**Kick-off memo: singing bird cage automaton**

A group of public museums is tendering for a piece to sell in its shops beside its nineteenth-century toy collections. It wants a small hand-wound automaton in the period style: a bird that moves in a cage while it sings. Buyers are adult collectors. We expect to make 1,000 a year.

What the tender and our own sales people ask for:

- No battery or electronics. One winding gives at least 40 seconds of song, and the pace may drop by no more than a quarter in that time.
- The song is heard at 3 m in a quiet room.
- The bird's beak moves at least 10 mm, so that the movement reads from outside the cage.
- It fits a gift box of 200 x 150 x 300 mm inside, with anything used for winding or hanging in place and raised. It weighs no more than 450 g.
- It stands on a shelf, and also hangs from the shops' 10 mm round display hooks. Hanging, it takes 10 N in all, its own weight included.
- People will go on winding when it is full. It must take 0.5 N m from the fingers.
- Whatever makes the sound can be replaced by a museum repairer without heating painted work.
- It lives indoors, at 10 to 30 °C and 30 to 65% humidity, for years, without rust showing.

This is a middle-priced gift. Cost matters, but a buyer will compare the look with the originals in the glass case.

We are a small works in light metal toys and clockwork. At this volume we can pay for only a few simple shaping tools, and our gear cutting goes no finer than module 0.5. Most assembly is bench work by a handful of people.

**Design reasoning**

**What has to share one spring**

Three jobs hang on one winding: pumping air for the song, rocking the bird and keeping the pace. Forty seconds at about four bellows strokes a second is 160 strokes. I want them from about five turns of the key, so the last, weak turns don't count.

A tuned comb would be a musical box, not a bird. A whistle with a moving piston and song cams sings better, but it adds cams, followers and fitting that a middle-priced piece can't carry. I choose a small bellows with a fixed whistle that chirps as air goes out and again as it comes back.

**Where the bellows goes**

The mechanism must hide in the base. The motor hangs under the floor, and its largest wheel ends about 11 mm above the table. A bellows lying flat beneath it needs two 6.5 mm boards and a 9 mm opening, 22 mm in all, so the base would have to grow. I stand the bellows on edge at the beak end, 80 mm long across the base and 24.5 mm high. The base stays open below, which lets the sound out.

The walls have about 24,000 mm² of surface. Cast in zinc at 1.5 mm they would weigh 240 g, against 57 g in 0.3 mm steel. That difference alone would take my 375 g estimate past 450 g, and a casting needs a costly die. So the base is DC01 sheet, formed to an ogee, curled at the rim and soldered at mitred corners. We tin it after cutting, so the cut edges are covered too, and then paint it.

**Spring, train and pace**

The bought mainspring is 0.25 x 6 x 950 mm. Its rate is E b t³/12 x 2π/L = 10.6 N mm a turn, so nine turns give 95 N mm, and 42 N mm remains after five turns of running. Wheels of 62 and 42 teeth drive pinions of 8, a ratio of 40.7. Five turns make 203 strokes, which last 51 s at 237 a minute. Module 0.5 is our limit, and it sets the arbor distances at 17.5 and 12.5 mm. The first mesh carries 95/15.5 = 6 N.

I estimate 4 cm³ a stroke at 300 Pa. Out and in, that is 2.4 mJ a turn of the crank, a mean of 0.38 N mm there and 15.5 N mm at the spring. The 42 N mm left covers this 2.7 times before friction.

The surplus at full wind would make the song race. A fan is the simple brake, but one of 18 mm at 1,200 rpm makes less than 0.001 N mm of drag, against some 0.37 N mm to spare on that arbor. I use a friction governor: a third mesh drives two 1.7 g brass weights on a bronze S-spring inside a fixed drum. The spring gives 0.3 N/mm and the gap is 0.5 mm. The weights touch when m r ω² reaches 0.15 N, at about 1,180 rpm or 225 strokes a minute. I expect 260 strokes a minute at nine turns and 230 at two.

The wheels are cut discs, hobbed on their bores and, on the train arbors, pressed on knurls. The pinions are hobbed from the solid on turned arbors, whose pivots, 1.55 mm and, behind the cranks, 2 mm, run oiled in reamed holes with 0.05 mm of play. The winding arbor is drawn 2.5 mm square wire, turned at one end only. A slotted 32 mm disc turns on its front end and does no work in the train.

**The bird's movement**

A cam would need a return spring and stops. A crank needs neither, so I put a pin at 3.3 mm throw on a wheel of the middle arbor. A wire rod rises through a slot in the floor to an eye under the tail. The rod acts on average 22 mm from the bird's pivot, so 6.6 mm of stroke rocks the bird about 17 degrees, 45 times a minute. The beak, 47 mm ahead of the pivot, rises and falls about 13 mm. Wings that flap would add joints and linkage, so the raised wings are fixed.

The bellows crank has 2.8 mm throw and works 69 mm from the leather hinge. The open end moves between just under 3 mm and 9 mm. Creased cloth closes the long sides and a formed leather gusset the end.

**A cage that goes on cold**

Twenty-four bent wires of 1.6 mm pass through holes in folded rails and run over to a roof disc. Four more rise from tube posts at the corners. Blanks are cut flat by laser and folded. I keep matched dies for what is curved both ways: feet, wings, tail and the drawn body halves. The three finial shells are spun brass.

Solder ruins paint, so each painted group is soldered first. Soldering the finished cage to the base would burn both. Instead, four 0.8 mm soft wire ties, soldered under the floor before painting, are bent over the lower rails at the end.

**Assembly and service**

1. Solder, wash and paint the base, cage, bird and side leaves separately, with the motor's seats masked.
2. Build the motor between its plates, clinch the frame, add the cranks, solder it under the floor and fit the key.
3. Brush the floor's top. Everything after this is cold.
4. Rivet the bird's pivot pin, hook in the rod and glue in the side leaves.
5. Slide in the glued-up bellows, tack it through the floor and hook on its link.
6. Set the cage on its two longer wires and bend the ties over.

To change the bellows, the repairer straightens the ties, lifts the cage, pulls two tacks, opens a loop of the link and cuts the batten's glue. Besides the mainspring, only a nail and the tacks are bought. There is no wiring.

**Check against the memo**

- Running time, 40 s: 51 s on five turns by calculation, or 47 s at 260 strokes a minute, if friction takes less than 26 of the last 42 N mm. To be tested.
- Pace, a quarter at most: about 12% expected. To be tested, since it rests on friction.
- Heard at 3 m: to be tested.
- Beak movement, 10 mm: met, about 13 mm.
- Box: met. About 170 mm over the feet, 132 mm from front feet to key, and 266 mm with the ring raised.
- Mass, 450 g: met on an estimate of 375 g. To be weighed.
- Standing: met, on four feet about 162 x 116 mm apart, with the weight between them.
- Hanging: the ring's 16.5 mm opening takes the hook. At 10 N the ring sees 10 x 9/π = 29 N mm, or 86 MPa. Each tie takes 2.5 N, and at the end of its 3.3 mm reach that is 164 MPa. Both are below the 235 MPa yield of S235. The soldered joints are to be tested.
- Overwinding, 0.5 N m: the square arbor sees 500/(0.208 x 2.5³) = 154 MPa, below the 196 MPa or so at which even undrawn C45 yields in shear. The wound coil, 9 mm in radius, pulls about 55 N on the frame bridge that anchors it. In 0.8 mm sheet, like the rear plate's, the bridge would bend to some 200 MPa, about the yield of soft sheet. So the front plate, from which it is folded, is 1.2 mm thick, which gives 200 x (0.8/1.2)² = 89 MPa. To be tested, along with the key's wings and its solder.
- Sound parts replaced without heat: met. The motor is soldered in, and that is the price of a simple frame.
- Rust: tin, paint and oil should serve indoors, but the cage ties, the tack heads, the ends of the bird's pivot pin and the winding square are bare steel that can be seen, at least in part, and must be lacquered after fitting. To be tested.
- Cost: not costed. The many soldered joints are the risk. So are the six pairs of matched dies, which must be priced against the few simple tools we can pay for.

Three more weak spots stay open. The 14 mm gaps between wires let a finger reach the wings, which bend easily: the wires must stand closer or the wings be stouter. The click overlaps its ratchet by only 0.6 mm at the worst end shake; a washer behind the spring core must take some of that up. There is no stop lever, so the song runs until the spring is down; we have yet to ask the museums whether that will do.

design.py (build123d, millimetres) builds the pieces and their assembly, and ends with product, the parts list, where each made piece names the folder of its shop programs. Its other words: bodies: what moves as one, the first standing still; joins: how the copies of a body hold; joints: a tree, each at 0 in the pose drawn; stops: copies that meet at the end of a range; loops: pins that close a linkage; couples: gears, screws, belts and cables; followers: pushed along until they touch; springs: their two ends; order: each copy with the way it comes from, and how far; show: about six seconds of the product at work; slings: cloth or cord fast to two bodies; limbs: a latch, tab or flap that bends as part of its piece; yearly: how many are made in a year; spec: the ratings, loads, sizes and flows of such a product; drives: what moves each axis. Part 1 of 3:

FILE: design.py
"""Tinplate singing bird cage: a spring motor in the base rocks the bird and pumps a bellows with a whistle."""
import functools
from math import acos, asin, atan2, cos, degrees, exp, hypot, pi, radians, sin, sqrt, tan, tanh

from build123d import *


# ---- Stock
TIN = 0.3  # tinplate is DC01 that is tinned after cutting
STOUT_TIN = 0.5
BIRD_T, FOOT_T = 0.4, 0.6
PLATE = 0.8
SEAM = 0.1  # room for the solder
ROLL_FLAT = 0.5  # the strip's edge that the curling tool grips
EYE_WRAP = 235  # how far a wire eye closes past its neck

# ---- Base
FLOOR_Z, FLOOR_T = 44, 0.4
FLOOR_FLANGE, FLOOR_R = 4, 0.4  # the floor's soldering flanges
BASE_X, BASE_Y = 67.5, 44.5  # half sizes at the top of the walls
WALL_TOP = 43.8
FRIEZE, COVE_R, OGEE_ANGLE, OGEE_FLAT, BELLY_R, SKIRT = 6.3, 6, 60, 1.5, 16, 7
STEP_ANGLE, STEP_R, STEP_FLAT, RIM_FLAT, RIM_R, RIM_RETURN = 35, 0.4, 0.6, 3.8, 0.8, 1.5
WALL_RUN = [FRIEZE, (OGEE_ANGLE, COVE_R), OGEE_FLAT, (-OGEE_ANGLE, BELLY_R - TIN), SKIRT,
            (STEP_ANGLE, STEP_R), STEP_FLAT, (-STEP_ANGLE, STEP_R), RIM_FLAT, (-180, RIM_R), RIM_RETURN]
FLARE = (COVE_R + BELLY_R) * (1 - cos(radians(OGEE_ANGLE))) + OGEE_FLAT * sin(radians(OGEE_ANGLE))
KEY_HOLE = 5
SLOT_X, SLOT_L, SLOT_W = -22.5, 15, 3
FLOOR_PIN_D, FLOOR_PIN_LEG, FLOOR_PIN_XS, FLOOR_PIN_Y = 1, 3, (-10, -45), 26  # two brass wires bent over under the floor

# ---- Feet: a leaf over the mitre and a paw of three toes; (across, height) on the corner's diagonal
FOOT_EDGE = [[(0, 37), (1.8, 36), (3.1, 33), (3.2, 30.3)], [(3.2, 30.3), (5, 29.2), (5, 27), (3.6, 24.8)],
             [(3.6, 24.8), (6.4, 25), (8.8, 23), (9.4, 19), (8.2, 15.6)], [(8.2, 15.6), (8.3, 14), (7.2, 10), (6, 6)],
             [(6, 6), (6.1, 3.6), (5.3, 1.4), (3.9, 1), (2.7, 2.2)], [(2.7, 2.2), (1.7, 0.5), (0, 0)]]
FOOT_GAP, FOOT_BEND, SPINE_H, SPINE_W = 0.04, 3, 2.6, 3.6
FOOT_VEINS = [((4.4, 16), (5.4, 23)), ((5, 15), (7.8, 20.5)), ((4.2, 9.2), (6.8, 10))]
VEIN_H, VEIN_W = 0.9, 0.9
FOOT_FIELD, FOOT_STEP = ((-12, 12), (-2.4, 39.6)), 0.6  # the face of the dies, and the pitch of their sections
TOES = [(0, 3.8, 2.8, 3.4), (4.8, 3.4, 2, 3)]  # across, height, radius, rise
CLIP_Z, CLIP_H, CLIP_LEG, CLIP_EAR, CLIP_R = 13.3, 4, 6, 3.5, 0.3
CLIP_NOTCH, CLIP_SLIT, CLIP_FOLD, CLIP_PLAY, CLIP_TIP_R = 1.1, 1.2, 132, 0.4, 1.5

# ---- Cage
BAR_D, BAR_HOLE, PITCH_X, PITCH_Y = 1.6, 1.9, 15.6, 13.2
LONG_BARS, END_BARS = 7, 5
CAGE_X, CAGE_Y = PITCH_X * (LONG_BARS + 1) / 2, PITCH_Y * (END_BARS + 1) / 2
POST_D, POST_WALL = 4.5, 0.3  # the posts' outside diameter and wall
RAIL_H, RAIL_W, RAIL_R, RAIL_ZS = 6.8, 4.2, 0.3, (44.6, 168)
GROOVE_ANGLE, GROOVE_R, GROOVE_FLAT = 40, 1.2, 0.5
PINCH_R, PINCH_H = 1.1, 0.45  # the pip that stands in the groove where a rail is pinched on a bar
CAP_H, CAP_LEG, CAP_R = 7.6, 6.5, 1
POST_TOP = RAIL_ZS[1] + (RAIL_H + CAP_H) / 2
ROOF_Z, ROOF_R, LEAN, LEAN_Z, LEAN_R, BAR_END = 204.4, 11, 4, 177, 20, 13
CORNER_WIRE_IN = 10  # depth of the corner wires in the posts
BAR_PILOT = 0.8  # the two middle bars stand in holes of the floor and locate the cage
DISC_D = 33
TIE_D, TIE_HOLE, TIE_R, TIE_IN, TIE_LEG, TIE_X, TIE_Y = 0.8, 1.6, 0.8, 3.2, 2.5, 54, 33

# ---- Finial: inside profiles (radius, depth) from the clamped face
SHELL_T, SHELL_BEND, NECK_Z, BALL_TOP = 0.4, 1.2, 223.8, 242
FINIAL_FOOT = [(0, 0), (5, 0), (5, 4.4), (5.7, 6.8), (7.4, 8.6), (9.8, 9.4), (10.7, 11), (12.9, 12.4), (13.6, 14.9), (15.2, 16), (15.7, 18.2)]
FINIAL_CUP = [(0, 0), (5, 0), (7.2, 2.2), (8.3, 5.2), (8.4, 7.2), (9.1, 8.2)]
FINIAL_CAP = [(0, 0), (2.2, 0), (5.4, 1.5), (7.6, 4.4), (8.4, 7.6), (9.4, 8.7), (9.5, 10)]
EYE_D, EYE_R, EYE_Z, EYE_HOLE = 1.5, 2.2, 247, 1.6
EYE_HEAD_D, EYE_HEAD = 3, 0.6  # the eye's shank is riveted over under the roof disc
RING_D, RING_R, RING_LEAN, RING_DROP = 1.5, 9, 39, 0.6

# ---- Bird; rows are (x, belly, back, half width)
PIVOT = Vector(-3, 0, 72.5)
BIRD_ROWS = [(-32.2, 107.4, 108.7, 0.7), (-30, 105.5, 109, 1.8), (-26, 100.9, 108.3, 3.7), (-20, 94.2, 108.2, 6), (-12, 86.9, 108.1, 8.5),
             (-5, 83, 108.2, 10), (1.5, 81, 108.1, 10.7), (8, 80.1, 107, 11), (14, 81, 105.5, 10.3), (18.5, 83, 105.3, 9.2), (22, 85.7, 106.8, 8),
             (26, 90.3, 110, 6.8), (30, 94.7, 112, 6.2), (34, 97.7, 112.2, 5.8), (37.5, 99.1, 110.4, 4.6), (40, 99.4, 106.6, 3), (41.5, 99.4, 103, 1.8), (43.7, 99.3, 100.5, 0.7)]
VENT, VENT_D, BIRD_EYE, BIRD_EYE_D = (-11, 97), 1.9, (34, 105), 1.6
BELLY, BACK = 1, 2  # their places in a row
SEAM_RIB, SEAM_TAB_L, SEAM_TAB_H, HEM_W, HEM_LIP = 0.15, 4.5, 1, 3, 0.7
SEAM_TABS = [(-14, BACK), (37.6, BACK), (22.7, BELLY), (-16.2, BELLY)]
WING_ROOT, WING_TILT, WING_CURL = Vector(0, 3, 107.5), 27, 0.002
WING_EDGE = [[(18.5, 5.5), (22.8, 8), (24.5, 12.5), (21.5, 18), (14.5, 24.5), (5.5, 29.8), (-3, 34.4), (-10.5, 37.5), (-13.6, 37), (-12.4, 33)],
             [(-12.4, 33), (-9.6, 28), (-5.6, 24.4)], [(-5.6, 24.4), (-4.2, 19.6), (-0.4, 16)], [(-0.4, 16), (0, 11.6), (2, 7.6)]]
WING_FEET, WING_ARCH = [(1.5, 5.5), (10, 16.5)], 1.6
WING_SHOULDER, WING_FOLD = 0.5, 2  # each foot ends in a tab that is folded over inside the body
WING_FIELD, WING_STEP = ((-17, 28), (-10, 41)), 1
FEATHERS = [((9, 24), (-12, 36)), ((9, 20), (-8, 29)), ((9, 16), (-3, 21.5)), ((9, 12), (1, 13.5))]
FEATHER_H, FEATHER_W, SHOULDER, SHOULDER_R, SHOULDER_H = 0.6, 1.2, (16, 16), 7, 1.8
TAIL_ROOT, TAIL_RISE, TAIL_ARCH, TAIL_PITCH, TAIL_ROOT_W = Vector(-19.5, 0, 107.8), 39, 1.2, 0.72, 4.2
TAIL_EDGE = [[(9, 6), (15, 6.8), (20, 6.6), (23.5, 5)], [(23.5, 5), (21.5, 2.6), (18, 0)]]
TAIL_RIB_H, TAIL_RIB_W, TAIL_RIB = 0.5, 1, ((4, 2), (19, 4))
TAIL_FIELD, TAIL_STEP = ((-6.6, 27), (-8.8, 8.8)), 0.8
TONGUE_L, TONGUE_W = 2, 3  # the tail's tongue in a notch of the seam
LEG_Y, LEG_BEND, LEG_HUB, LEG_W, THIGH = 3.8, 0.5, 2.6, 2.2, (-2.2, -1)
HIP_X, HIP_L, HIP_SEAT, HIP_LUG = -9.8, 7, 0.3, (3.5, 1.4)  # the legs' bridge sits on a land of the belly seam, round a lug
TOE_TIPS, TOE_W = [(8.2, -9.2), (9.2, -6), (4.6, -8)], 0.9  # from the pivot
HOOK_D, HOOK_R, HOOK_XS, HOOK_SHANK, HOOK_WRAP = 1.2, 1.5, (-18.5, -25), 9.5, 290

# ---- Perch and leaves
PERCH_D, PERCH_TOP = 7, 75.6
PERCH_LUG_W, PERCH_LUG_L = 2.5, 0.8  # two lugs stand in slots of the floor
AXLE_D, AXLE_HEAD_D, AXLE_HEAD = 2, 3.2, 0.5  # the shouldered rivet that the bird rocks on
LEAF_W, LEAF_TEETH, LEAF_TOOTH, STALK_W, STALK = 26, 17, 0.6, 2.4, 0.75
FRONT_LEAF_RUN = [2, (-107, 15), 4.5]
REAR_LEAF_RUN = [2, (-74, 20), 1.5]
TOP_LEAF_RUN = [7, (20, 2), 1, (-54, 25), 6]
STEM_D, STEM_R, STEM_CLIMB, LEAF_RISE, MIDRIB = 0.8, 1.5, 65, 32, 0.85  # a wire stem runs on under each side leaf as its midrib
FRONT_STEM, REAR_STEM = (68.5, -100, 6.5, 3.2), (67, 90, 6, 4.9)  # height in the perch, heading, reach and climb

# ---- Motor; Y levels run from the front to the key
FRONT_Y, FRONT_T, REAR_Y, SHAKE = 5.6, 1.2, 19.9, 0.2  # the front plate is stouter, for its bridge anchors the spring
FRAME_X0, FRAME_X1, FRAME_Z0, FRAME_Z1, FRAME_R = -50.5, 8, 15.6, FLOOR_Z - FLOOR_T, 0.6
BRIDGE_H, TAB_W, TAB_L, TAB_PLAY = 6.5, 3, 4.5, 0.15  # the height of the bridge that anchors the spring
LOOP_STOP = 2  # a shoulder on that bridge keeps the spring's loop behind the click's pins
HEAD_TABS, TAIL_TABS, WINDOW_H = (25, 35), (FRAME_Z0 + BRIDGE_H / 2, 37), 11.5
FLANGE_Y = 24.4
STUB_XS, STUB_W = (-45, 4), 3  # two stubs on the front plate end flush in slots of the floor
MODULE, SHIFT, BACKLASH = 0.5, 0.3, 0.05
GREAT_TEETH, WHEEL_TEETH, PINION_TEETH = 62, 42, 8  # tooth counts
KEY_AXIS, TRAIN_ANGLES = Vector(-32.5, 26.8), (-26, 10, 92)  # (x, z); from each arbor to the next
GREAT_Y, MIDDLE_Y, FAST_Y, CRANK_WHEEL_Y, CRANK_Y, DISC_Y = 10.8, 9, 7.4, 2.6, 0.6, 4.6
PINION_L, PIVOT_D, PIVOT_HOLE, PIVOT_OUT, SHANK_D, PRESS = 3, 1.55, 1.6, 2.5, 2.05, 0.05
CRANK_JOURNAL, WHEEL_SEAT = 2, 2.5  # a crank is pressed up to the shoulder of its journal, a wheel up to its pinion
DRUM_D, DRUM_Y, DRUM_TAB_L = 19, 12.4, 4
WEIGHT_D, WEIGHT_L, WEIGHT_Y, WEIGHT_GAP, WEIGHT_GRIP = 6.5, 6, 16.2, 0.5, 2.5  # the governor's weights inside the drum
ARM_D, ARM_HOLE, ARM_R, ARM_BEND = 0.4, 0.5, 3.4, 205  # the S of spring wire that carries them
CROSS_HOLE = 0.6  # a bow of the S is threaded through this hole of the arbor
HUB_D, HUB_SEAT, HUB_BORE, PLAY = 5, 4, 2.5, 0.05  # the great wheel's hub, loose on the winding arbor
RIVET_D, RIVET_H, TIP_RIVET_D = 2.2, 0.25, 2.8  # peened heads
SQUARE, SQUARE_R, KEY_Y, KEY_SEAT, ARBOR_TIP = 2.5, 0.4, 57, 8, 2
CORE_D, JOURNAL_D, JOURNAL_OUT, GROOVE_W, GROOVE_H = 5.2, 4.5, 0.4, 1, 0.9  # the spring's core, and the groove that hooks it
RATCHET_Y, RATCHET_D, RATCHET_ROOT, RATCHET_TEETH = GREAT_Y + PLATE + 0.1, 10, 8, 12  # ratchet and click
CLICK_PIVOT, CLICK_HUB, CLICK_HOLE, CLICK_HEAD = Vector(5.4, 6.5), 2.1, 2.2, 3.2
CLICK_T, CLICK_PLAY, CLICK_HEAD_T = 1, 0.15, 0.35  # the click is stouter than the ratchet, which floats on its square
CLICK_NOSE = [(3.8, 5.4), (4.8, 3), (4.1, 0.05), (5.3, 0.05), (7.5, 2), (7.5, 6.5)]
CLICK_WIRE, CLICK_LEG, CLICK_WRAP, CLICK_REACH, CLICK_FREE = 0.5, 1, 170, 3, 9  # the click's spring
CLICK_PEG_ANGLE = -130  # a second pin backs the spring, so that its leg takes no torque
SPRING_T, SPRING_W, SPRING_Y, SPRING_R, SPRING_COILS = 0.25, 6, 13.5, 14.5, 17  # the spring's gauge and inner coils
SPRING_LOOP = 145  # the last bend of the loop round the bridge
SPRING_RIVET_D, SPRING_RIVET_H, SPRING_RIVET_AT = 1.8, 0.35, 12  # on the outer coil, so many degrees before it leaves for the loop
ARBOR_DISC_D, DISC_SLOT_R, DISC_SLOT = 32, 11, (5, 1.2)  # the disc turns with the key
KEY_SPAN, KEY_WING_D, KEY_T, KEY_R, KEY_ANGLE = 24, 9.5, 1, 0.5, 36
BIRD_THROW, BIRD_CRANK_ANGLE, BELLOWS_THROW, BELLOWS_CRANK_ANGLE = 3.3, 150, 2.8, 240  # both throws
PIN_POST_D, PIN_POST, PIN_NECK_D, PIN_NECK, PIN_HEAD_D, PIN_HEAD, CRANK_R = 2.8, 1.8, 1.6, 1.6, 3.6, 0.6, 2
ROD_D, ROD_EYE_R, ROD_HOOK_R = 1.2, 1.5, 2
LINK_D, LINK_EYE_R, LINK_STRAIGHT, LINK_R, LINK_Z = 0.9, 1.35, 14, 12, 13.6

# ---- Bellows, about the middle of its wedge
BOARD_L, BOARD_H, BOARD_T, HINGE_GAP, WEDGE = 80, 24.5, 6.5, 1, 2.2
CLOTH, GLUE_LAP, FOLD = 0.15, 6.3, 72
SKIN, CREASE = 0.25, 0.55  # the end gusset is of thin leather, whose slanting creases are so wide
LEATHER, HINGE_LAP = 0.3, 6
LAP_SLIT, LAP_ROOT = 2, 1  # the hinge's laps are slit over the gap between the boards
BATTEN_H, BATTEN_L, TACK_YS = 4, 54, (-19.8, 19.8)  # a batten hangs the bellows clear of the floor and the cage ties
TACK_D, TACK_L, TACK_HEAD, TACK_PILOT = 1.2, 12, (2.8, 0.3), 0.9  # two tacks under the end rail locate and hold it
BELLOWS = Vector(56, -42.5, FRAME_Z1 - BATTEN_H - CLOTH - BOARD_H)
NAIL_D, NAIL_L, NAIL_HEAD, NAIL_PILOT, NAIL_OUT, NAIL_AT = 1.6, 12, (4, 0.5), 1.2, 2.2, 69
WHISTLE_D, WHISTLE_H, WHISTLE_WALL, WHISTLE_HOLE, WHISTLE_AT = 16, 3, 0.5, 2.5, 45  # button whistle of about 3.8 kHz
STAY_TIP_X, STAY_Y, STAY_W, STAY_TIP_W, STAY_LEG = 61, 2, 7, 2.4, 4


# ---------------------------------------------------------------- shapes that many pieces share
def polar(r, angle):
    return Vector(r * cos(radians(angle)), r * sin(radians(angle)))


def stations(run, t, start=(0, 0), heading=0):
    """Place and heading of a strip's middle at each end of its flats (lengths) and bends (angle, inner radius)."""
    out = [(Vector(start), heading)]
    for step in run:
        at, way = out[-1]
        if isinstance(step, tuple):
            side = 90 if step[0] > 0 else -90
            out.append((at + polar(step[1] + t / 2, way + side) + polar(step[1] + t / 2, way + step[0] - side), way + step[0]))
        else:
            out.append((at + polar(step, way), way))
    return out


def strip_section(run, t, start=(0, 0), heading=0):
    marks = stations(run, t, start, heading)
    left, right = ([at + polar(t / 2, way + side) for at, way in marks] for side in (90, -90))
    edges = [Edge.make_line(left[0], right[0]), Edge.make_line(left[-1], right[-1])]
    for side in (left, right):
        for step, (_, way), a, b in zip(run, marks, side, side[1:]):
            edges.append(Edge.make_tangent_arc(a, polar(1, way), b) if isinstance(step, tuple) else Edge.make_line(a, b))
    face = Face(Wire(edges))
    return face if face.normal_at().Z > 0 else -face


def tube_run(d, t):
    """A strip curled into a tube that is shut but for the solder, with its start and heading; the seam lies on -X."""
    return [ROLL_FLAT, (360 - degrees((ROLL_FLAT + 1.5 * SEAM) / (d / 2 - t)), d / 2 - t)], t, ((t - d) / 2, ROLL_FLAT), -90


def run_length(run, t):
    return sum(radians(abs(s[0])) * (s[1] + t / 2) if isinstance(s, tuple) else s for s in run)


def run_point(run, t, s):
    """The middle of the strip at the length s from its start."""
    for k, step in enumerate(run):
        length = run_length([step], t)
        if s <= length or k == len(run) - 1:
            return stations([*run[:k], (step[0] * s / length, step[1]) if isinstance(step, tuple) else s], t)[-1][0]
        s -= length


def wire_path(moves):
    """A wire's centre line; it starts along +Z and bends toward +X until it is turned."""
    at, heading, toward, edges = Vector(), Vector(0, 0, 1), Vector(1, 0, 0), []
    for word, size, *radius in moves:
        if word == "FEED":
            edges.append(Edge.make_line(at, at + heading * size))
        elif word == "TURN":
            toward = toward.rotate(Axis((0, 0, 0), heading), size)
            continue
        else:
            spindle, centre = Axis((0, 0, 0), heading.cross(toward)), at + toward * radius[0]
            edges.append(Edge.make_three_point_arc(at, *(centre + (at - centre).rotate(spindle, a) for a in (size / 2, size))))
            heading, toward = heading.rotate(spindle, size), toward.rotate(spindle, size)
        at = edges[-1] @ 1
    return Wire(edges)


def bent_wire(d, moves):
    with BuildPart() as wire:
        with BuildSketch():
            Circle(d / 2)
        sweep(path=wire_path(moves))
    return wire.part


def curl(angle, r):
    """A small loop is closed in two strokes."""
    return [("BEND", 180, r), ("BEND", angle - 180, r)]


def eye(r, neck=None):
    """A loop centred on its shank, from the shank to the wire's end."""
    neck = neck or r
    angle = degrees(acos(neck / (neck + r)))
    return [("BEND", angle, neck), ("TURN", 180), *curl(EYE_WRAP + angle, r)]


def eye_reach(r, neck=None):
    return sqrt(r * r + 2 * r * (neck or r))


def first_eye(r):
    return eye(r)[::-1]


def eye_frame(moves):
    """For a wire that begins with an eye: the eye's middle, X along the shank, Z through the eye."""
    path = wire_path(moves).edges()
    return Plane(path[0].arc_center, x_dir=path[3] % 0, z_dir=(0, 1, 0)).location


def ridge(x, y, line, width):
    """1 on the line, falling away to each side: the section of an embossed rib."""
    (ax, ay), (bx, by) = line
    f = min(max(((x - ax) * (bx - ax) + (y - ay) * (by - ay)) / ((bx - ax) ** 2 + (by - ay) ** 2), 0), 1)
    return exp(-((x - ax - f * (bx - ax)) ** 2 + (y - ay - f * (by - ay)) ** 2) / width ** 2)


def upper_side(relief, t, x, y, d=0.2):
    return relief(x, y) + t * sqrt(1 + ((relief(x + d, y) - relief(x - d, y)) ** 2 + (relief(x, y + d) - relief(x, y - d)) ** 2) / (2 * d) ** 2)


def embossed(relief, t, field, step, below=None, above=None):
    """A sheet whose underside is the relief; with below or above, all that lies under or over it as far as that level."""
    (x0, x1), (y0, y1) = field
    xs, ys = ([a + (b - a) * k / round((b - a) / step) for k in range(round((b - a) / step) + 1)] for a, b in field)
    sections = []
    for y in ys:
        under, over = [(x, y, relief(x, y)) for x in xs], [(x, y, upper_side(relief, t, x, y)) for x in xs]
        if below is not None:
            under, over = [(x0, y, below), (x1, y, below)], under
        if above is not None:
            under, over = over, [(x0, y, above), (x1, y, above)]
        sides = [Edge.make_spline([Vector(p) for p in row], parameters=list(range(len(row)))) for row in (under, over)]
        sections.append(Wire([sides[0], Edge.make_line(under[-1], over[-1]), sides[1], Edge.make_line(over[0], under[0])]))
    return Solid.make_loft(sections)


def trimmed(relief, t, field, step, outline):
    with BuildPart() as piece:
        add(embossed(relief, t, field, step))
        extrude(outline, amount=60, both=True, mode=Mode.INTERSECT)
    return piece.part


def gear_outline(teeth, shift):
    """Involute teeth of 20 degrees, the first on +X."""
    pitch, angle = MODULE * teeth / 2, radians(20)
    base, tip, root = pitch * cos(angle), pitch + MODULE * (1 + shift), pitch - MODULE * (1.25 - shift)
    involute = lambda r: tan(acos(base / r)) - acos(base / r)
    half = lambda r: degrees((MODULE * (pi / 2 + 2 * shift * tan(angle)) - BACKLASH) / (2 * pitch) + involute(pitch) - involute(max(r, base)))
    low, step = max(root, base), 360 / teeth
    with BuildLine(mode=Mode.PRIVATE) as tooth:
        for side in (-1, 1):
            ThreePointArc(*(polar(r, side * half(r)) for r in (low, (low + tip) / 2, tip)))
            if low > root:
                Line(polar(root, side * half(root)), polar(low, side * half(low)))
        RadiusArc(polar(tip, -half(tip)), polar(tip, half(tip)), -tip)
        RadiusArc(polar(root, half(root)), polar(root, step - half(root)), -root)
    return Face(Wire([edge.rotate(Axis.Z, k * step) for k in range(teeth) for edge in tooth.edges()]))


def turned(steps, chamfer_by=0.15):
    """A round piece along Z from (diameter, from, to) steps, with both ends chamfered."""
    with BuildPart() as piece:
        for d, start, end in steps:
            with BuildSketch(Plane.XY.offset(start)):
                Circle(d / 2)
            extrude(amount=end - start)
        ends = piece.faces().sort_by(Axis.Z)
        chamfer(ends[0].edges() + ends[-1].edges(), chamfer_by)
    return piece.part


def unpeened(steps, end):
    """The same steps before the first (end 0) or the last (end -1) of them is peened into a head."""
    (d, a, b), (shank, start, stop) = steps[end], steps[-2 if end else 1]
    stub = round((b - a) * (d / shank) ** 2, 2)
    return [*steps[:-2], (shank, start, stop + stub)] if end else [(shank, start - stub, stop), *steps[2:]]


# ---------------------------------------------------------------- base
def wall(half_length, key_hole=False):
    """An ogee wall along X with mitred ends; +Y is outward from its top edge."""
    with BuildPart() as piece:
        with BuildSketch(Plane.YZ):
            add(strip_section(WALL_RUN, TIN, (-TIN / 2, WALL_TOP), -90))
        extrude(amount=half_length + 2 * FLARE, both=True)
        with BuildSketch():
            Polygon(*[(s * (half_length + out), out) for s, out in ((1, -1), (1, 2 * FLARE), (-1, 2 * FLARE), (-1, -1))], align=None)
        extrude(amount=FLOOR_Z, mode=Mode.INTERSECT)
        with BuildSketch(Plane.XZ):
            with Locations((half_length + FLARE, CLIP_Z), (-half_length - FLARE, CLIP_Z)):
                Rectangle(2 * CLIP_NOTCH, CLIP_H + CLIP_PLAY)
            if key_hole:
                with Locations((ARBORS[0].X, ARBORS[0].Y)):
                    Circle(KEY_HOLE / 2)
        extrude(amount=-2 * FLARE, mode=Mode.SUBTRACT)
    return piece.part


def make_front_wall():
    return wall(BASE_X)


def make_rear_wall():
    return wall(BASE_X, key_hole=True)


def make_end_wall():
    return wall(BASE_Y)


FLOOR_X, FLOOR_Y = BASE_X - TIN, BASE_Y - TIN
FLOOR_NOTCH = FLOOR_T + FLOOR_R + 0.2
TIES = [((TIE_X, s * (CAGE_Y - TIE_IN)), s * 90) for s in (-1, 1)] + [((TIE_IN - CAGE_X, s * TIE_Y), 180) for s in (-1, 1)]


def floor_holes():
    with BuildSketch() as holes:
        with Locations((SLOT_X, 0)):
            SlotOverall(SLOT_L, SLOT_W)
        with Locations(*[(PIVOT.X, s * (PERCH_D / 2 + SEAM - STOUT_TIN)) for s in (-1, 1)]):
            Rectangle(PERCH_LUG_W + 2 * SEAM, 2 * STOUT_TIN)
        with Locations(*[(x, FRONT_Y + FRONT_T / 2) for x in STUB_XS]):
            Rectangle(STUB_W + 2 * SEAM, FRONT_T + 2 * SEAM)
        with Locations(*[(at.X, at.Y) for at in TACKS]):
            Circle(TACK_D / 2 + SEAM)
        with Locations(*SIDE_BARS[0]):
            Circle(BAR_HOLE / 2)
        with Locations(*[(x, FLOOR_PIN_Y) for x in FLOOR_PIN_XS]):
            Circle(FLOOR_PIN_D / 2 + SEAM)
        with Locations(*[at for at, _ in TIES]):
            Circle(TIE_HOLE / 2)
    return holes.sketch


def make_floor():
    """Its top lies on z = 0; four flanges are soldered inside the walls."""
    corner = FLOOR_T + FLOOR_R
    with BuildPart() as floor:
        for plane, half, across in ((Plane.XZ, FLOOR_X, FLOOR_Y), (Plane.YZ, FLOOR_Y, FLOOR_X)):
            run = [FLOOR_FLANGE - corner, (-90, FLOOR_R), 2 * (half - corner), (-90, FLOOR_R), FLOOR_FLANGE - corner]
            with BuildSketch(plane):
                add(strip_section(run, FLOOR_T, (FLOOR_T / 2 - half, -FLOOR_FLANGE), 90))
            extrude(amount=across - FLOOR_NOTCH, both=True)
        extrude(floor_holes(), amount=-FLOOR_T, mode=Mode.SUBTRACT)
    return floor.part


FLOOR_PIN_WIRE = [("FEED", FLOOR_T + SEAM), ("BEND", 90, FLOOR_PIN_D), ("FEED", FLOOR_PIN_LEG)]


def make_floor_pin():
    return bent_wire(FLOOR_PIN_D, FLOOR_PIN_WIRE)


def wall_offset(z):
    """How far the wall's face stands out from its top edge at the height z, the rim's step smoothed over."""
    cove_z, angle = WALL_TOP - FRIEZE, radians(OGEE_ANGLE)
    flat_z = cove_z - COVE_R * sin(angle)
    belly_z = flat_z - OGEE_FLAT * cos(angle) - BELLY_R * sin(angle)
    if z > flat_z:
        return COVE_R - sqrt(COVE_R ** 2 - max(cove_z - z, 0) ** 2)
    if z > belly_z + BELLY_R * sin(angle):
        return COVE_R * (1 - cos(angle)) + (flat_z - z) * tan(angle)
    step = min(max((belly_z - SKIRT + 0.8 - z) / 1.8, 0), 1)
    return FLARE - BELLY_R + sqrt(BELLY_R ** 2 - max(z - belly_z, 0) ** 2) + 0.6 * step * step * (3 - 2 * step)


def foot_relief(u, z):
    """The foot's back, measured along the diagonal from the base's top corner."""
    mitre = sqrt(2) * wall_offset(z) - u * tanh(u / FOOT_BEND)
    spine = SPINE_H * exp(-abs(u / SPINE_W) ** 3 - ((z - 17) / 16) ** 4)
    veins = sum(VEIN_H * ridge(abs(u), z, line, VEIN_W) for line in FOOT_VEINS)
    toes = sum(rise * exp(-(((abs(u) - across) ** 2 + (z - height) ** 2) / r ** 2) ** 1.3) for across, height, r, rise in TOES)
    return mitre + FOOT_GAP + spine + veins + toes


def foot_outline():
    with BuildSketch() as outline:
        with BuildLine():
            for lobe in FOOT_EDGE:
                Spline(*lobe)
            mirror(about=Plane.YZ)
        make_face()
    return outline.sketch


def make_foot():
    with BuildPart() as foot:
        add(trimmed(foot_relief, FOOT_T, FOOT_FIELD, FOOT_STEP, foot_outline()))
        with BuildSketch():
            with Locations((0, CLIP_Z)):
                Rectangle(CLIP_SLIT, CLIP_H + CLIP_PLAY)
        extrude(amount=3 * FLARE, mode=Mode.SUBTRACT)
    return foot.part


CLIP_AXIS = TIN / 2 + 0.02


def clip_start():
    knee = stations([CLIP_LEG, (-45, CLIP_R)], TIN, heading=135)[-1][0]
    across = CLIP_AXIS - knee.X
    return Vector(across, sqrt(2) * (FLARE - 1.5 * TIN - 0.02) - across)


def clip_run(folded=True):
    """Along the inside of the wall, out through the mitre and the foot, and back over the foot."""
    inner, ear = [CLIP_LEG, (-45, CLIP_R)], [(-CLIP_FOLD, CLIP_R), CLIP_EAR]
    root, way = stations([*inner, ear[0]], TIN, clip_start(), 135)[-1]
    out = polar(1, way + 90)
    proud = max((Vector(u / 4, upper_side(foot_relief, FOOT_T, u / 4, CLIP_Z + dz)) - root).dot(out) for u in range(3, 17) for dz in (-CLIP_H / 2, 0, CLIP_H / 2))
    return [*inner, (proud + TIN / 2 + 0.02) / out.Y, *(ear if folded else [run_length(ear, TIN)])]


def make_foot_clip(folded=True):
    with BuildPart() as clip:
        with BuildSketch():
            add(strip_section(clip_run(folded), TIN, clip_start(), 135))
        extrude(amount=CLIP_H / 2, both=True)
        tip, _ = stations(clip_run(folded), TIN, clip_start(), 135)[-1]
        end = clip.faces().sort_by_distance(tip)[0]
        fillet(end.edges().filter_by(Axis.Z, reverse=True), CLIP_TIP_R)
    return clip.part


# ---------------------------------------------------------------- cage
def rail_run():
    groove = [(GROOVE_ANGLE, RAIL_R), GROOVE_FLAT, (-2 * GROOVE_ANGLE, GROOVE_R), GROOVE_FLAT, (GROOVE_ANGLE, RAIL_R)]
    lip = (RAIL_H - 2 * (RAIL_R + TIN) - stations(groove, TIN)[-1][0].X) / 2
    flange = RAIL_W - RAIL_R - TIN
    return [flange, (90, RAIL_R), lip, *groove, lip, (90, RAIL_R), flange]


def rail(bars, pitch, pinched):
    """A grooved channel along X, open toward the bird (-Y); the bars stand on y = 0."""
    start = (POST_D / 2 - RAIL_W, TIN / 2)
    bottom = run_point(rail_run(), TIN, run_length(rail_run(), TIN) / 2) + Vector(start)
    with BuildPart() as piece:
        if pinched:
            with Locations((0, bottom.X + TIN / 2 + PINCH_H - PINCH_R, bottom.Y)), GridLocations(pitch, 0, bars, 1):
                Sphere(PINCH_R, rotation=(0, 90, 0))
            split(bisect_by=Plane.XZ.offset(-bottom.X), keep=Keep.BOTTOM)
        with BuildSketch(Plane.YZ):
            add(strip_section(rail_run(), TIN, start))
        extrude(amount=(pitch * (bars + 1) - POST_D) / 2, both=True)
        with GridLocations(pitch, 0, bars, 1):
            Hole(BAR_HOLE / 2)
    return piece.part


def make_long_rail(pinched=True):
    return rail(LONG_BARS, PITCH_X, pinched)


def make_end_rail(pinched=True):
    return rail(END_BARS, PITCH_Y, pinched)


CAP_RUN = [CAP_LEG - CAP_R - TIN, (90, CAP_R), CAP_LEG - CAP_R - TIN]
CAP_START = ((POST_D + TIN) / 2, POST_D / 2 + TIN - CAP_LEG)


def make_corner_cap():
    with BuildPart() as cap:
        with BuildSketch():
            add(strip_section(CAP_RUN, TIN, CAP_START, 90))
        extrude(amount=CAP_H / 2, both=True)
    return cap.part


def make_post():
    with BuildPart() as post:
        with BuildSketch():
            Circle(POST_D / 2)
            Circle(POST_D / 2 - POST_WALL, mode=Mode.SUBTRACT)
        extrude(amount=POST_TOP - FLOOR_Z)
    return post.part


def bar_moves(reach, foot_z=FLOOR_Z):
    """Up through the rails, leaning in a little, and over to the roof disc."""
    a = radians(LEAN)
    slope = (ROOF_Z - LEAN_Z - LEAN_R * sin(a) - ROOF_R * (1 - sin(a))) / cos(a)
    roof = reach - BAR_END - LEAN_R * (1 - cos(a)) - slope * sin(a) - ROOF_R * cos(a)
    return [("FEED", LEAN_Z - foot_z), ("BEND", LEAN, LEAN_R), ("FEED", slope), ("BEND", 90 - LEAN, ROOF_R), ("FEED", roof)]


SIDE_BARS = [sorted({(s * k * PITCH_X, t * CAGE_Y) for s in (-1, 1) for t in (-1, 1)}) for k in range(LONG_BARS // 2 + 1)]
GABLE_BARS = [sorted({(s * CAGE_X, t * k * PITCH_Y) for s in (-1, 1) for t in (-1, 1)}) for k in range(END_BARS // 2 + 1)]
CORNERS = [(1, 1), (-1, 1), (-1, -1), (1, -1)]
CORNER_REACH = hypot(CAGE_X, CAGE_Y) - (POST_D - BAR_D) / 2 + POST_WALL + 0.02
CORNER_WIRE = bar_moves(CORNER_REACH, POST_TOP - CORNER_WIRE_IN)


def side_bar(k):
    return bar_moves(hypot(*SIDE_BARS[k][0]), FLOOR_Z - BAR_PILOT * (k == 0))


def end_bar(k):
    return bar_moves(hypot(*GABLE_BARS[k][0]))


def make_side_bar_a():
    return bent_wire(BAR_D, side_bar(0))


def make_side_bar_b():
    return bent_wire(BAR_D, side_bar(1))


def make_side_bar_c():
    return bent_wire(BAR_D, side_bar(2))


def make_side_bar_d():
    return bent_wire(BAR_D, side_bar(3))


def make_end_bar_a():
    return bent_wire(BAR_D, end_bar(0))


def make_end_bar_b():
    return bent_wire(BAR_D, end_bar(1))


def make_end_bar_c():
    return bent_wire(BAR_D, end_bar(2))


def make_corner_wire():
    return bent_wire(BAR_D, CORNER_WIRE)


TIE_DROP = RAIL_ZS[0] + RAIL_H - FRAME_Z1 + TIE_D
TIE_WIRE = [("FEED", TIE_LEG), ("BEND", 90, TIE_R), ("FEED", TIE_DROP - 2 * TIE_R), ("TURN", 180), ("BEND", 90, TIE_R), ("FEED", TIE_LEG)]
TIE_BLANK = [*TIE_WIRE[:2], ("FEED", TIE_DROP - 2 * TIE_R + pi / 2 * TIE_R + TIE_LEG)]


def make_cage_tie(moves=TIE_WIRE):
    """Its first leg is soldered under the floor; the last is bent over the painted rail, cold."""
    return bent_wire(TIE_D, moves)


def make_roof_disc():
    with BuildPart() as disc:
        with BuildSketch():
            Circle(DISC_D / 2)
            Circle(EYE_HOLE / 2, mode=Mode.SUBTRACT)
        extrude(amount=STOUT_TIN)
    return disc.part


# ---------------------------------------------------------------- finial
def mandrel(profile):
    return FilletPolyline(*profile, radius=SHELL_BEND).wire()


def spun(profile):
    """A shell on that mandrel, with the hole for the eye's shank in its flat."""
    inside = mandrel(profile).order_edges()
    outward = lambda e, f: e @ f + (e % f).rotate(Axis.Z, -90) * SHELL_T
    outside = [Edge.make_line(outward(e, 0), outward(e, 1)) if e.geom_type == GeomType.LINE else Edge.make_three_point_arc(*(outward(e, f) for f in (0, 0.5, 1))) for e in inside]
    ends = [Edge.make_line(inside[0] @ 0, outside[0] @ 0), Edge.make_line(inside[-1] @ 1, outside[-1] @ 1)]
    section = Plane.XZ * Face(Wire([*inside, *outside, *ends]))
    with BuildPart() as shell:
        revolve(section, Axis.Z)
        Hole(EYE_HOLE / 2)
    return shell.part


def make_finial_foot():
    return spun(FINIAL_FOOT)


def make_finial_cup():
    return spun(FINIAL_CUP)


def make_finial_cap():
    return spun(FINIAL_CAP)


DISC_Z = ROOF_Z - BAR_D / 2 - STOUT_TIN
EYE_TAIL = round(EYE_HEAD * (EYE_HEAD_D / EYE_D) ** 2, 1)


def eye_wire(tail=0):
    return [("FEED", tail + EYE_Z - eye_reach(EYE_R, EYE_D) - DISC_Z), *eye(EYE_R, EYE_D)]


def make_eye(riveted=True):
    """Its shank runs down through finial and roof disc, and the cage hangs on its head."""
    with BuildPart() as piece:
        add(bent_wire(EYE_D, eye_wire()))
        with BuildSketch():
            Circle((EYE_HEAD_D if riveted else EYE_D) / 2)
        extrude(amount=-(EYE_HEAD if riveted else EYE_TAIL))
        if riveted:
            chamfer(piece.faces().sort_by(Axis.Z)[0].edges(), EYE_HEAD / 3)
    return piece.part


def make_ring():
    """A closed hoop: its butt is brazed."""
    with BuildPart() as ring:
        with Locations((RING_R, 0, 0)):
            Torus(RING_R, RING_D / 2, rotation=(90, 0, 0))
    return ring.part


# ---------------------------------------------------------------- bird
def bird_row(x):
    """The row at x, on a smooth curve through the given ones."""
    rows = BIRD_ROWS
    rates = [[(v - u) / (b[0] - a[0]) for u, v in zip(a, b)] for a, b in zip(rows, rows[1:])]
    slopes = [rates[0], *([2 * p * q / (p + q) if p * q > 0 else 0 for p, q in zip(a, b)] for a, b in zip(rates, rates[1:])), rates[-1]]
    k = min(max(sum(r[0] <= x for r in rows) - 1, 0), len(rows) - 2)
    h = rows[k + 1][0] - rows[k][0]
    f = (x - rows[k][0]) / h
    return [(1 + 2 * f) * (1 - f) ** 2 * a + f * (1 - f) ** 2 * h * p + f * f * (3 - 2 * f) * b + f * f * (f - 1) * h * q for a, b, p, q in zip(rows[k], rows[k + 1], slopes[k], slopes[k + 1])]


def bird_slopes(x):
    return [b - a for a, b in zip(bird_row(x - 0.5), bird_row(x + 0.5))]


def smooth_rows(step=1.5):
    """Rows at even steps, each with its slopes."""
    tail, length = BIRD_ROWS[0][0], BIRD_ROWS[-1][0] - BIRD_ROWS[0][0]
    count = round(length / step)
    return [(bird_row(x), bird_slopes(x)) for x in (tail + length * k / count for k in range(count + 1))]


@functools.cache
def bird_form(wall=0.0):
    """The bird's body about its pivot: X to the beak, Y up, Z across. With wall, the room inside."""
    sections = []
    rows = smooth_rows()
    for k, ((x, belly, back, half), slope) in enumerate(rows):
        x += wall * ((k == 0) - (k == len(rows) - 1))
        belly, back, half = (v + s * wall * hypot(1, rate) for v, s, rate in zip((belly, back, half), (1, -1, -1), slope[1:]))
        ring = [Vector(x - PIVOT.X, (belly + back) / 2 - PIVOT.Z + (back - belly) / 2 * sin(radians(a)), -half * cos(radians(a))) for a in range(0, 360, 15)]
        sections.append(Wire([Edge.make_spline(ring, periodic=True, parameters=list(range(len(ring) + 1)))]))
    return Solid.make_loft(sections)


BIRD_SIDE = Plane.XZ.shift_origin((PIVOT.X, 0, PIVOT.Z))


def meet(point, inside, outside, wall=0.0):
    """The value between these two at which point(value), in the cage's frame, leaves the bird's body; with wall, its room."""
    for _ in range(11):
        middle = (inside + outside) / 2
        inside, outside = (middle, outside) if bird_form(wall).is_inside(BIRD_SIDE.to_local_coords(point(middle))) else (inside, middle)
    return outside


def on_bird(x, z):
    return Vector(x - PIVOT.X, z - PIVOT.Z)


def on_seam(x, side):
    """A place on the seam of back or belly: X along it, Y out of the body."""
    return Pos(on_bird(x, bird_row(x)[side])) * Rot(0, 0, degrees(atan2(bird_slopes(x)[side], 1)) + 180 * (side == BELLY))


HIP = on_seam(HIP_X, BELLY) * Pos(0, HIP_SEAT) * Rot(0, 0, 180)  # the middle of the legs' seat: X toward the beak, Y into the body


@functools.cache
def bird_shell():
    with BuildPart() as half:
        add(bird_form())
        with BuildSketch():
            with BuildLine():
                sides = [[on_bird(row[0], row[k]) + Vector(-slope[k], 1).normalized() * out * SEAM_RIB for row, slope in smooth_rows()] for k, out in ((BELLY, -1), (BACK, 1))]
                for side in sides:
                    add(Edge.make_spline(side, parameters=list(range(len(side)))))
                for end, out in ((0, -1), (-1, 1)):
                    ThreePointArc(sides[0][end], (sides[0][end] + sides[1][end]) / 2 + Vector(out * 3 * SEAM_RIB, 0), sides[1][end])
            make_face()
            with Locations(*[on_seam(*tab) for tab in SEAM_TABS]):
                RectangleRounded(SEAM_TAB_L, 2 * SEAM_TAB_H, 0.7)
            with Locations(HIP):
                Rectangle(HIP_L, 1.5, align=(Align.CENTER, Align.MIN))
                RectangleRounded(HIP_LUG[0], 2 * HIP_LUG[1], 0.5)
        extrude(amount=BIRD_T)
        add(bird_form(BIRD_T), mode=Mode.SUBTRACT)
        split(bisect_by=Plane.XY)
        with Locations(on_bird(*VENT)):
            Hole(VENT_D / 2, 20)
        with Locations(on_bird(*BIRD_EYE)):
            Hole(BIRD_EYE_D / 2, 20)
        with BuildSketch(Plane.ZX.offset(SLOT_SPAN[0])):
            for slot in (*wing_slots(), tail_notch()):
                Polygon(*slot, align=None)
        extrude(amount=SLOT_SPAN[1] - SLOT_SPAN[0], mode=Mode.SUBTRACT)
    return half.part


def make_near_half():
    return bird_shell()


def mirrored(piece):
    with BuildPart() as other:
        add(piece)
        mirror(about=Plane.XY, mode=Mode.REPLACE)
    return other.part


def make_far_half(folded=True):
    """Its four seam tabs are longer, and are folded round those of the near half."""
    with BuildPart() as half:
        add(mirrored(bird_shell()))
        for tab in SEAM_TABS:
            with BuildSketch(Plane(on_seam(*tab) * Plane.YZ.location)) as hem:
                with Locations((SEAM_TAB_H - HEM_LIP, -BIRD_T)):
                    if folded:
                        Rectangle(HEM_LIP + BIRD_T, 3 * BIRD_T, align=Align.MIN)
                    else:
                        Rectangle(2 * HEM_LIP + 3 * BIRD_T, BIRD_T, align=Align.MIN)
                if folded:
                    fillet(hem.vertices().group_by(Axis.X)[-1], BIRD_T)
                    Rectangle(SEAM_TAB_H, BIRD_T, align=Align.MIN, mode=Mode.SUBTRACT)
            extrude(amount=HEM_W / 2, both=True)
    return half.part


def wing_plane(side):
    """X to the beak, Y along the span; side 1 is the far wing."""
    return Plane((WING_ROOT.X, side * WING_ROOT.Y, WING_ROOT.Z), x_dir=(1, 0, 0), z_dir=(0, -cos(radians(WING_TILT)), side * sin(radians(WING_TILT))))


def wing_relief(x, y):
    shoulder = SHOULDER_H * exp(-((x - SHOULDER[0]) ** 2 + (y - SHOULDER[1]) ** 2) / SHOULDER_R ** 2)
    return shoulder + sum(FEATHER_H * ridge(x, y, line, FEATHER_W) for line in FEATHERS) - WING_CURL * y * y


def wing_point(x, y, t):
    return wing_plane(1).from_local_coords((x, y, wing_relief(x, y) + t))


@functools.cache
def wing_root(x, t, wall=0.0):
    """Where along its span the wing, t above its underside, meets the outside of the body; with wall, the inside."""
    return meet(lambda y: wing_point(x, y, t), -6, 4, wall)


WING_TABS = [(a + WING_SHOULDER, b - WING_SHOULDER) for a, b in WING_FEET]
SLOT_SPAN = (WING_ROOT.Z - PIVOT.Z - 6, WING_ROOT.Z - PIVOT.Z + 2)  # the punches of the slots pass through the back only


def wing_slots():
    """The slots for a wing's tabs, as (across, along) from the pivot."""
    def sides(x):
        across = [wing_point(x, wing_root(x, t, wall), t).Y for t in (0, BIRD_T) for wall in (0.0, BIRD_T)]
        return [(min(across) - SEAM, x - PIVOT.X), (max(across) + SEAM, x - PIVOT.X)]

    return [[*sides(a - SEAM), *sides(b + SEAM)[::-1]] for a, b in WING_TABS]


def wing_crease(a, b):
    """The line along which the tab from a to b is folded, just inside the body."""
    first, middle, last = (min(wing_root(x, t, BIRD_T) for t in (0, -WING_FOLD)) for x in (a, (a + b) / 2, b))
    sag = max((first + last) / 2 - middle, 0) + SEAM / 4
    return Vector(a, first - sag), Vector(b, last - sag)


@functools.cache
def wing_outline(tab_length):
    feet = [[(x, SEAM + max(wing_root(x, t) for t in (0, BIRD_T))) for x in (a + (b - a) * k / 3 for k in range(4))] for a, b in WING_FEET]
    with BuildSketch() as outline:
        with BuildLine():
            for points in (*WING_EDGE, *feet):
                Spline(*points)
            Line(WING_EDGE[-1][-1], feet[0][0])
            SagittaArc(feet[0][-1], feet[1][0], WING_ARCH)
            SagittaArc(feet[1][-1], WING_EDGE[0][0], 0.6)
        make_face()
        for a, b in (wing_crease(*tab) for tab in WING_TABS):
            Polygon(a - Vector(0, tab_length), b - Vector(0, tab_length), b + Vector(0, 3), a + Vector(0, 3), align=None)
    return outline.sketch

@functools.cache
def make_far_wing(folded=True):
    with BuildPart() as wing:
        add(trimmed(wing_relief, BIRD_T, WING_FIELD, WING_STEP, wing_outline(BIRD_T if folded else BIRD_T + WING_FOLD)))
        if folded:
            with BuildSketch(Plane.XY.offset(BIRD_T / 2)):
                for a, b in (wing_crease(*tab) for tab in WING_TABS):
                    Polygon(a - Vector(0, BIRD_T), b - Vector(0, BIRD_T), b, a, align=None)
            extrude(amount=-WING_FOLD - BIRD_T / 2)
    return wing.part


def make_near_wing(folded=True):
    return mirrored(make_far_wing(folded))


TAIL_PLANE = Plane(TAIL_ROOT, x_dir=(-cos(radians(TAIL_RISE)), 0, sin(radians(TAIL_RISE))), z_dir=(sin(radians(TAIL_RISE)), 0, cos(radians(TAIL_RISE))))


def tail_relief(x, y):
    return TAIL_ARCH * sin(pi * x / TAIL_EDGE[0][-1][0]) + TAIL_RIB_H * ridge(x, abs(y), TAIL_RIB, TAIL_RIB_W) - TAIL_PITCH * y * tanh(y / 2)


@functools.cache
def tail_outline():
    root = [(SEAM + 3 * SEAM_RIB * (y < 1) + meet(lambda x: TAIL_PLANE.from_local_coords((x, y, tail_relief(x, y))), -4, 8), y) for y in (TAIL_ROOT_W * k / 6 for k in range(7))]
    with BuildSketch() as outline:
        with BuildLine():
            Spline(*root)
            Spline(root[-1], *TAIL_EDGE[0])
            Spline(*TAIL_EDGE[1])
            mirror(about=Plane.XZ)
        make_face()
        with Locations((-TONGUE_L, 0)):
            Rectangle(4 * TONGUE_L, TONGUE_W, align=(Align.MIN, Align.CENTER))
    return outline.sketch


TONGUE_RISE = degrees(atan2(tail_relief(TONGUE_L, 0), TONGUE_L))


def tail_notch():
    """The notch in the seam for the tail's tongue, as (across, along) from the pivot."""
    back, across = bird_row(TAIL_ROOT.X)[BACK], TONGUE_W / 2 + SEAM
    under = lambda x: tail_relief(x, TONGUE_W / 2) - SEAM
    over = lambda x: upper_side(tail_relief, STOUT_TIN, x, 0) + SEAM
    ends = []
    for face, level in ((under, back + SEAM_RIB), (over, back - BIRD_T - SEAM)):
        a, b = (TAIL_PLANE.from_local_coords((x, 0, face(x))) for x in (-TONGUE_L, TONGUE_L))
        ends.append(a.X + (b.X - a.X) * (level - a.Z) / (b.Z - a.Z) - PIVOT.X)
    return [(-across, ends[0]), (across, ends[0]), (across, ends[1]), (-across, ends[1])]


def make_tail():
    return trimmed(tail_relief, STOUT_TIN, TAIL_FIELD, TAIL_STEP, tail_outline())


def belly_z(x, y=0):
    return meet(lambda z: Vector(x, y, z), 87 - x / 2, 75)


LEG_REACH = 25
LEGS_RUN = [LEG_REACH, (-90, LEG_BEND), 2 * (LEG_Y - LEG_BEND), (-90, LEG_BEND), LEG_REACH]
LEGS_START = (-LEG_Y - PLATE / 2, -LEG_REACH - LEG_BEND - PLATE)
ANKLE = HIP.inverse()
LEG_HOLES = [(1, AXLE_D + PLAY), (-1, PIVOT_HOLE)]


def make_legs():
    """Both legs in one U, about the middle of its bridge: X toward the beak, Y up, Z across."""
    with BuildPart() as legs:
        with BuildSketch(Plane.ZY):
            add(strip_section(LEGS_RUN, PLATE, LEGS_START, 90))
        extrude(amount=LEG_REACH, both=True)
        with BuildSketch():
            Rectangle(HIP_L, 2 * LEG_W)
            SlotCenterPoint((ANKLE.position + Vector(THIGH)) / 2, THIGH, LEG_W)
            with Locations(ANKLE):
                Circle(LEG_HUB)
                for tip in map(Vector, TOE_TIPS):
                    side = tip.normalized().rotate(Axis.Z, 90)
                    Polygon(side * LEG_W * 0.6, side * -LEG_W * 0.6, tip - side * TOE_W / 2, tip + side * TOE_W / 2, align=None)
                    with Locations(tip):
                        Circle(TOE_W / 2)
        extrude(amount=2 * LEG_Y, both=True, mode=Mode.INTERSECT)
        Box(HIP_LUG[0] + 2 * SEAM, 3 * PLATE, 2 * (BIRD_T + SEAM), mode=Mode.SUBTRACT)
        for side, d in LEG_HOLES:
            with Locations(ANKLE * Pos(0, 0, side * LEG_Y)):
                Hole(d / 2, 2 * PLATE)
    return legs.part


@functools.cache
def hook_plane():
    """Where the tail eye's shank starts: Z up along the belly seam, X away from it."""
    seam = [Vector(x, 0, belly_z(x)) for x in (HOOK_XS[0] + (HOOK_XS[1] - HOOK_XS[0]) * k / 4 for k in range(5))]
    along = (seam[-1] - seam[0]).normalized()
    out = Vector(-along.Z, 0, along.X)
    return Plane(seam[0] + out * (max((p - seam[0]).dot(out) for p in seam) + HOOK_D / 2 + SEAM_RIB + SEAM * 0.8), x_dir=out, z_dir=along)


HOOK_WIRE = [("FEED", HOOK_SHANK), *curl(HOOK_WRAP, HOOK_R)]


def make_tail_eye():
    return bent_wire(HOOK_D, HOOK_WIRE)


# ---------------------------------------------------------------- perch
PERCH_HOLES = [(PIVOT.Z, -90, AXLE_D + 2 * PLAY), *[(z, heading, STEM_D + PLAY) for z, heading, _, _ in (FRONT_STEM, REAR_STEM)]]


def make_perch():
    """A curled strip that stands on the floor, z = 0; the top leaf shuts it."""
    with BuildPart() as perch:
        with BuildSketch(Plane.XY.offset(-PERCH_LUG_L)):
            add(strip_section(*tube_run(PERCH_D, STOUT_TIN)))
        extrude(amount=PERCH_LUG_L + PERCH_TOP - FLOOR_Z)
        with BuildSketch():
            Circle(PERCH_D)
            Rectangle(PERCH_LUG_W, 2 * PERCH_D, mode=Mode.SUBTRACT)
        extrude(amount=-PERCH_LUG_L, mode=Mode.SUBTRACT)
        for z, heading, d in PERCH_HOLES:
            with Locations(Plane((0, 0, z - FLOOR_Z), z_dir=polar(1, heading))):
                Hole(d / 2, PERCH_D)
    return perch.part


AXLE_STEPS = [(AXLE_HEAD_D, -LEG_Y - PLATE - AXLE_HEAD, -LEG_Y - PLATE), (AXLE_D, -LEG_Y - PLATE, LEG_Y),
              (PIVOT_D, LEG_Y, LEG_Y + PLATE), (RIVET_D, LEG_Y + PLATE, LEG_Y + PLATE + RIVET_H)]


def make_pivot_pin():
    """Fast in the legs, and free in the perch."""
    return turned(AXLE_STEPS)


def stem_wire(stem, run):
    """Through the perch, out under the bird's ankle, up, and along the underside of its leaf."""
    _, _, reach, climb = stem
    flat, (arch, radius), _ = run
    return [("FEED", PERCH_D / 2 - SEAM + reach), ("BEND", STEM_CLIMB, STEM_R), ("FEED", climb), ("TURN", 180), ("BEND", STEM_CLIMB - LEAF_RISE, STEM_R),
            ("FEED", flat), ("BEND", round(-arch * MIDRIB), radius - STEM_D / 2)]


def make_front_stem():
    return bent_wire(STEM_D, stem_wire(FRONT_STEM, FRONT_LEAF_RUN))


def make_rear_stem():
    return bent_wire(STEM_D, stem_wire(REAR_STEM, REAR_LEAF_RUN))


def leaf(run):
    """A serrated leaf on its stalk, arched along X."""
    start, length = run_length(run[:-2], TIN) - STALK, run_length(run, TIN)
    edge = [(0, STALK_W / 2), (start, STALK_W / 2)]
    for k in range(1, 2 * LEAF_TEETH):
        f = (1 - cos(pi * (k / (2 * LEAF_TEETH)) * 0.8)) / (1 - cos(pi * 0.8))
        edge.append((start + f * (length - start), STALK_W / 2 * (1 - f) + (LEAF_W - STALK_W) / 2 * sin(pi * f ** 0.8) ** 0.7 + LEAF_TOOTH * (k % 2 - 0.5) * min(8 * f, 1)))
    edge += [(length - 0.2, 0), *[(s, -y) for s, y in reversed(edge)]]
    (_, first), (_, last) = stations(run, TIN)[-3], stations(run, TIN)[-1]
    view = Plane(origin=(0, 0, 0), x_dir=(cos(radians(first + last) / 2), 0, sin(radians(first + last) / 2)), z_dir=(-sin(radians(first + last) / 2), 0, cos(radians(first + last) / 2)))
    with BuildPart() as piece:
        with BuildSketch(Plane.XZ):
            add(strip_section(run, TIN, (0, TIN / 2)))
        extrude(amount=LEAF_W, both=True)
        with BuildSketch(view):
            Polygon(*[((run_point(run, TIN, s) + Vector(0, TIN / 2)).dot(polar(1, (first + last) / 2)) - (s == 0), y) for s, y in reversed(edge)], align=None)
        extrude(amount=LEAF_W, both=True, mode=Mode.INTERSECT)
    return piece.part


def make_front_leaf():
    return leaf(FRONT_LEAF_RUN)


def make_rear_leaf():
    return leaf(REAR_LEAF_RUN)


def make_top_leaf():
    return leaf(TOP_LEAF_RUN)


# ---------------------------------------------------------------- motor; round pieces lie along Z, which points to the key
DRIVERS = (GREAT_TEETH, WHEEL_TEETH, WHEEL_TEETH)
ARBORS = [KEY_AXIS]
for teeth, way in zip(DRIVERS, TRAIN_ANGLES):
    ARBORS.append(ARBORS[-1] + polar(MODULE * (teeth + PINION_TEETH) / 2, way))
PINION_PHASES = [180 - way - (180 + (way + phase) * teeth) / PINION_TEETH for teeth, way, phase in zip(DRIVERS, TRAIN_ANGLES, (KEY_ANGLE, 0, 0))]
FRONT_IN, REAR_IN, REAR_OUT = FRONT_Y + FRONT_T + SHAKE, REAR_Y - SHAKE, REAR_Y + PLATE
FRONT_HOLES = [HUB_SEAT, *2 * [CRANK_JOURNAL + PLAY], PIVOT_HOLE]
REAR_HOLES = [JOURNAL_D + 2 * PLAY, *3 * [PIVOT_HOLE]]
TAB_END = REAR_OUT + TAB_L
FRAME_RUN = [TAB_END - FRONT_Y - FRONT_T - FRAME_R, (-90, FRAME_R), FRAME_X1 - FRAME_X0 - 2 * (FRONT_T + FRAME_R), (-90, FRAME_R), TAB_END - FRONT_Y - FRONT_T - FRAME_R]
FRAME_START = (FRAME_X1 - FRONT_T / 2, TAB_END)
FRAME_ENDS = [(FRAME_X1, -1, HEAD_TABS), (FRAME_X0, 1, TAIL_TABS)]


def pivot_holes(sizes):
    with BuildSketch(Plane.XZ) as holes:
        for at, d in zip(ARBORS, sizes):
            with Locations(at):
                Circle(d / 2)
    return holes.sketch


def make_front_plate(clinched=True):
    """Its ends are folded back as bridges, whose tabs are clinched over the rear plate."""
    with BuildPart() as plate:
        with BuildSketch(Plane.XY.offset(FRAME_Z0)):
            add(strip_section(FRAME_RUN, FRONT_T, FRAME_START, -90))
        extrude(amount=FRAME_Z1 - FRAME_Z0)
        split(bisect_by=Plane.XZ.offset(-REAR_Y), keep=Keep.TOP)
        with BuildSketch(Plane.YZ.offset(FRAME_X0)):
            with Locations((0, FRAME_Z0 + BRIDGE_H)):
                Rectangle(2 * REAR_Y, WINDOW_H, align=Align.MIN)
                Rectangle(SPRING_Y, LOOP_STOP, align=Align.MIN, mode=Mode.SUBTRACT)
        extrude(amount=FRONT_T + FRAME_R + 1, both=True, mode=Mode.SUBTRACT)
        for x, inward, tabs in FRAME_ENDS:
            for z in tabs:
                with Locations((x + inward * FRONT_T / 2, REAR_Y + PLATE / 2, z)):
                    Box(FRONT_T, PLATE, TAB_W)
                lie = Plane((x, REAR_OUT + FRONT_T / 2, z), x_dir=(inward, 0, 0), z_dir=(0, 1, 0)) if clinched else Plane((x + inward * FRONT_T / 2, REAR_OUT, z), x_dir=(0, 1, 0), z_dir=(1, 0, 0))
                with BuildSketch(lie) as tab:
                    Rectangle(TAB_L, TAB_W, align=(Align.MIN, Align.CENTER))
                    fillet(tab.vertices().group_by(Axis.X)[-1], TAB_W * 0.4)
                extrude(amount=FRONT_T / 2, both=True)
        with Locations(*[(x, FRONT_Y + FRONT_T / 2, FRAME_Z1 + FLOOR_T / 2) for x in STUB_XS]):
            Box(STUB_W, FRONT_T, FLOOR_T)
        extrude(pivot_holes(FRONT_HOLES), amount=-2 * FRONT_Y, mode=Mode.SUBTRACT)
    return plate.part


REAR_RUN = [FRAME_Z1 - FRAME_Z0 - PLATE - FRAME_R, (-90, FRAME_R), FLANGE_Y - REAR_OUT - FRAME_R]
REAR_START = (REAR_Y + PLATE / 2, FRAME_Z0)
DRUM_TAB_X = DRUM_D / 2 + SEAM - STOUT_TIN


def make_rear_plate():
    """Its flange is soldered under the floor."""
    with BuildPart() as plate:
        with BuildSketch(Plane.YZ.offset(FRAME_X0)):
            add(strip_section(REAR_RUN, PLATE, REAR_START, 90))
        extrude(amount=FRAME_X1 - FRAME_X0)
        with Locations(*[(x, REAR_Y, z) for x, _, tabs in FRAME_ENDS for z in tabs]):
            Box(2 * (FRONT_T + TAB_PLAY), 3 * PLATE, TAB_W + 2 * TAB_PLAY, mode=Mode.SUBTRACT)
        with Locations(*[(ARBORS[3].X + s * DRUM_TAB_X, REAR_Y, ARBORS[3].Y) for s in (-1, 1)]):
            Box(2 * STOUT_TIN, 3 * PLATE, TAB_W + 2 * SEAM, mode=Mode.SUBTRACT)
        extrude(pivot_holes(REAR_HOLES), amount=-FLANGE_Y, mode=Mode.SUBTRACT)
    return plate.part


def wheel(teeth, holes):
    with BuildPart() as piece:
        extrude(gear_outline(teeth, -SHIFT), amount=PLATE, dir=(0, 0, 1))
        for at, d in holes:
            with Locations(at):
                Hole(d / 2)
    return piece.part


CLICK_ARC = CLICK_NOSE[-1][0] + CLICK_WIRE / 2
CLICK_ANCHOR = polar(CLICK_ARC, -CLICK_WRAP) + polar(CLICK_WIRE, -CLICK_WRAP - 90)
CLICK_PEG = polar(CLICK_ARC + (CLICK_WIRE + CLICK_HOLE) / 2 - PLAY, CLICK_PEG_ANGLE)
CRANK_SEAT = PIVOT_D - PRESS
GREAT_HOLES = [(Vector(), HUB_SEAT), (CLICK_PIVOT, PIVOT_HOLE), (CLICK_PEG, PIVOT_HOLE), (CLICK_ANCHOR, CLICK_WIRE + PLAY)]
TRAIN_HOLES = [(Vector(), WHEEL_SEAT)]
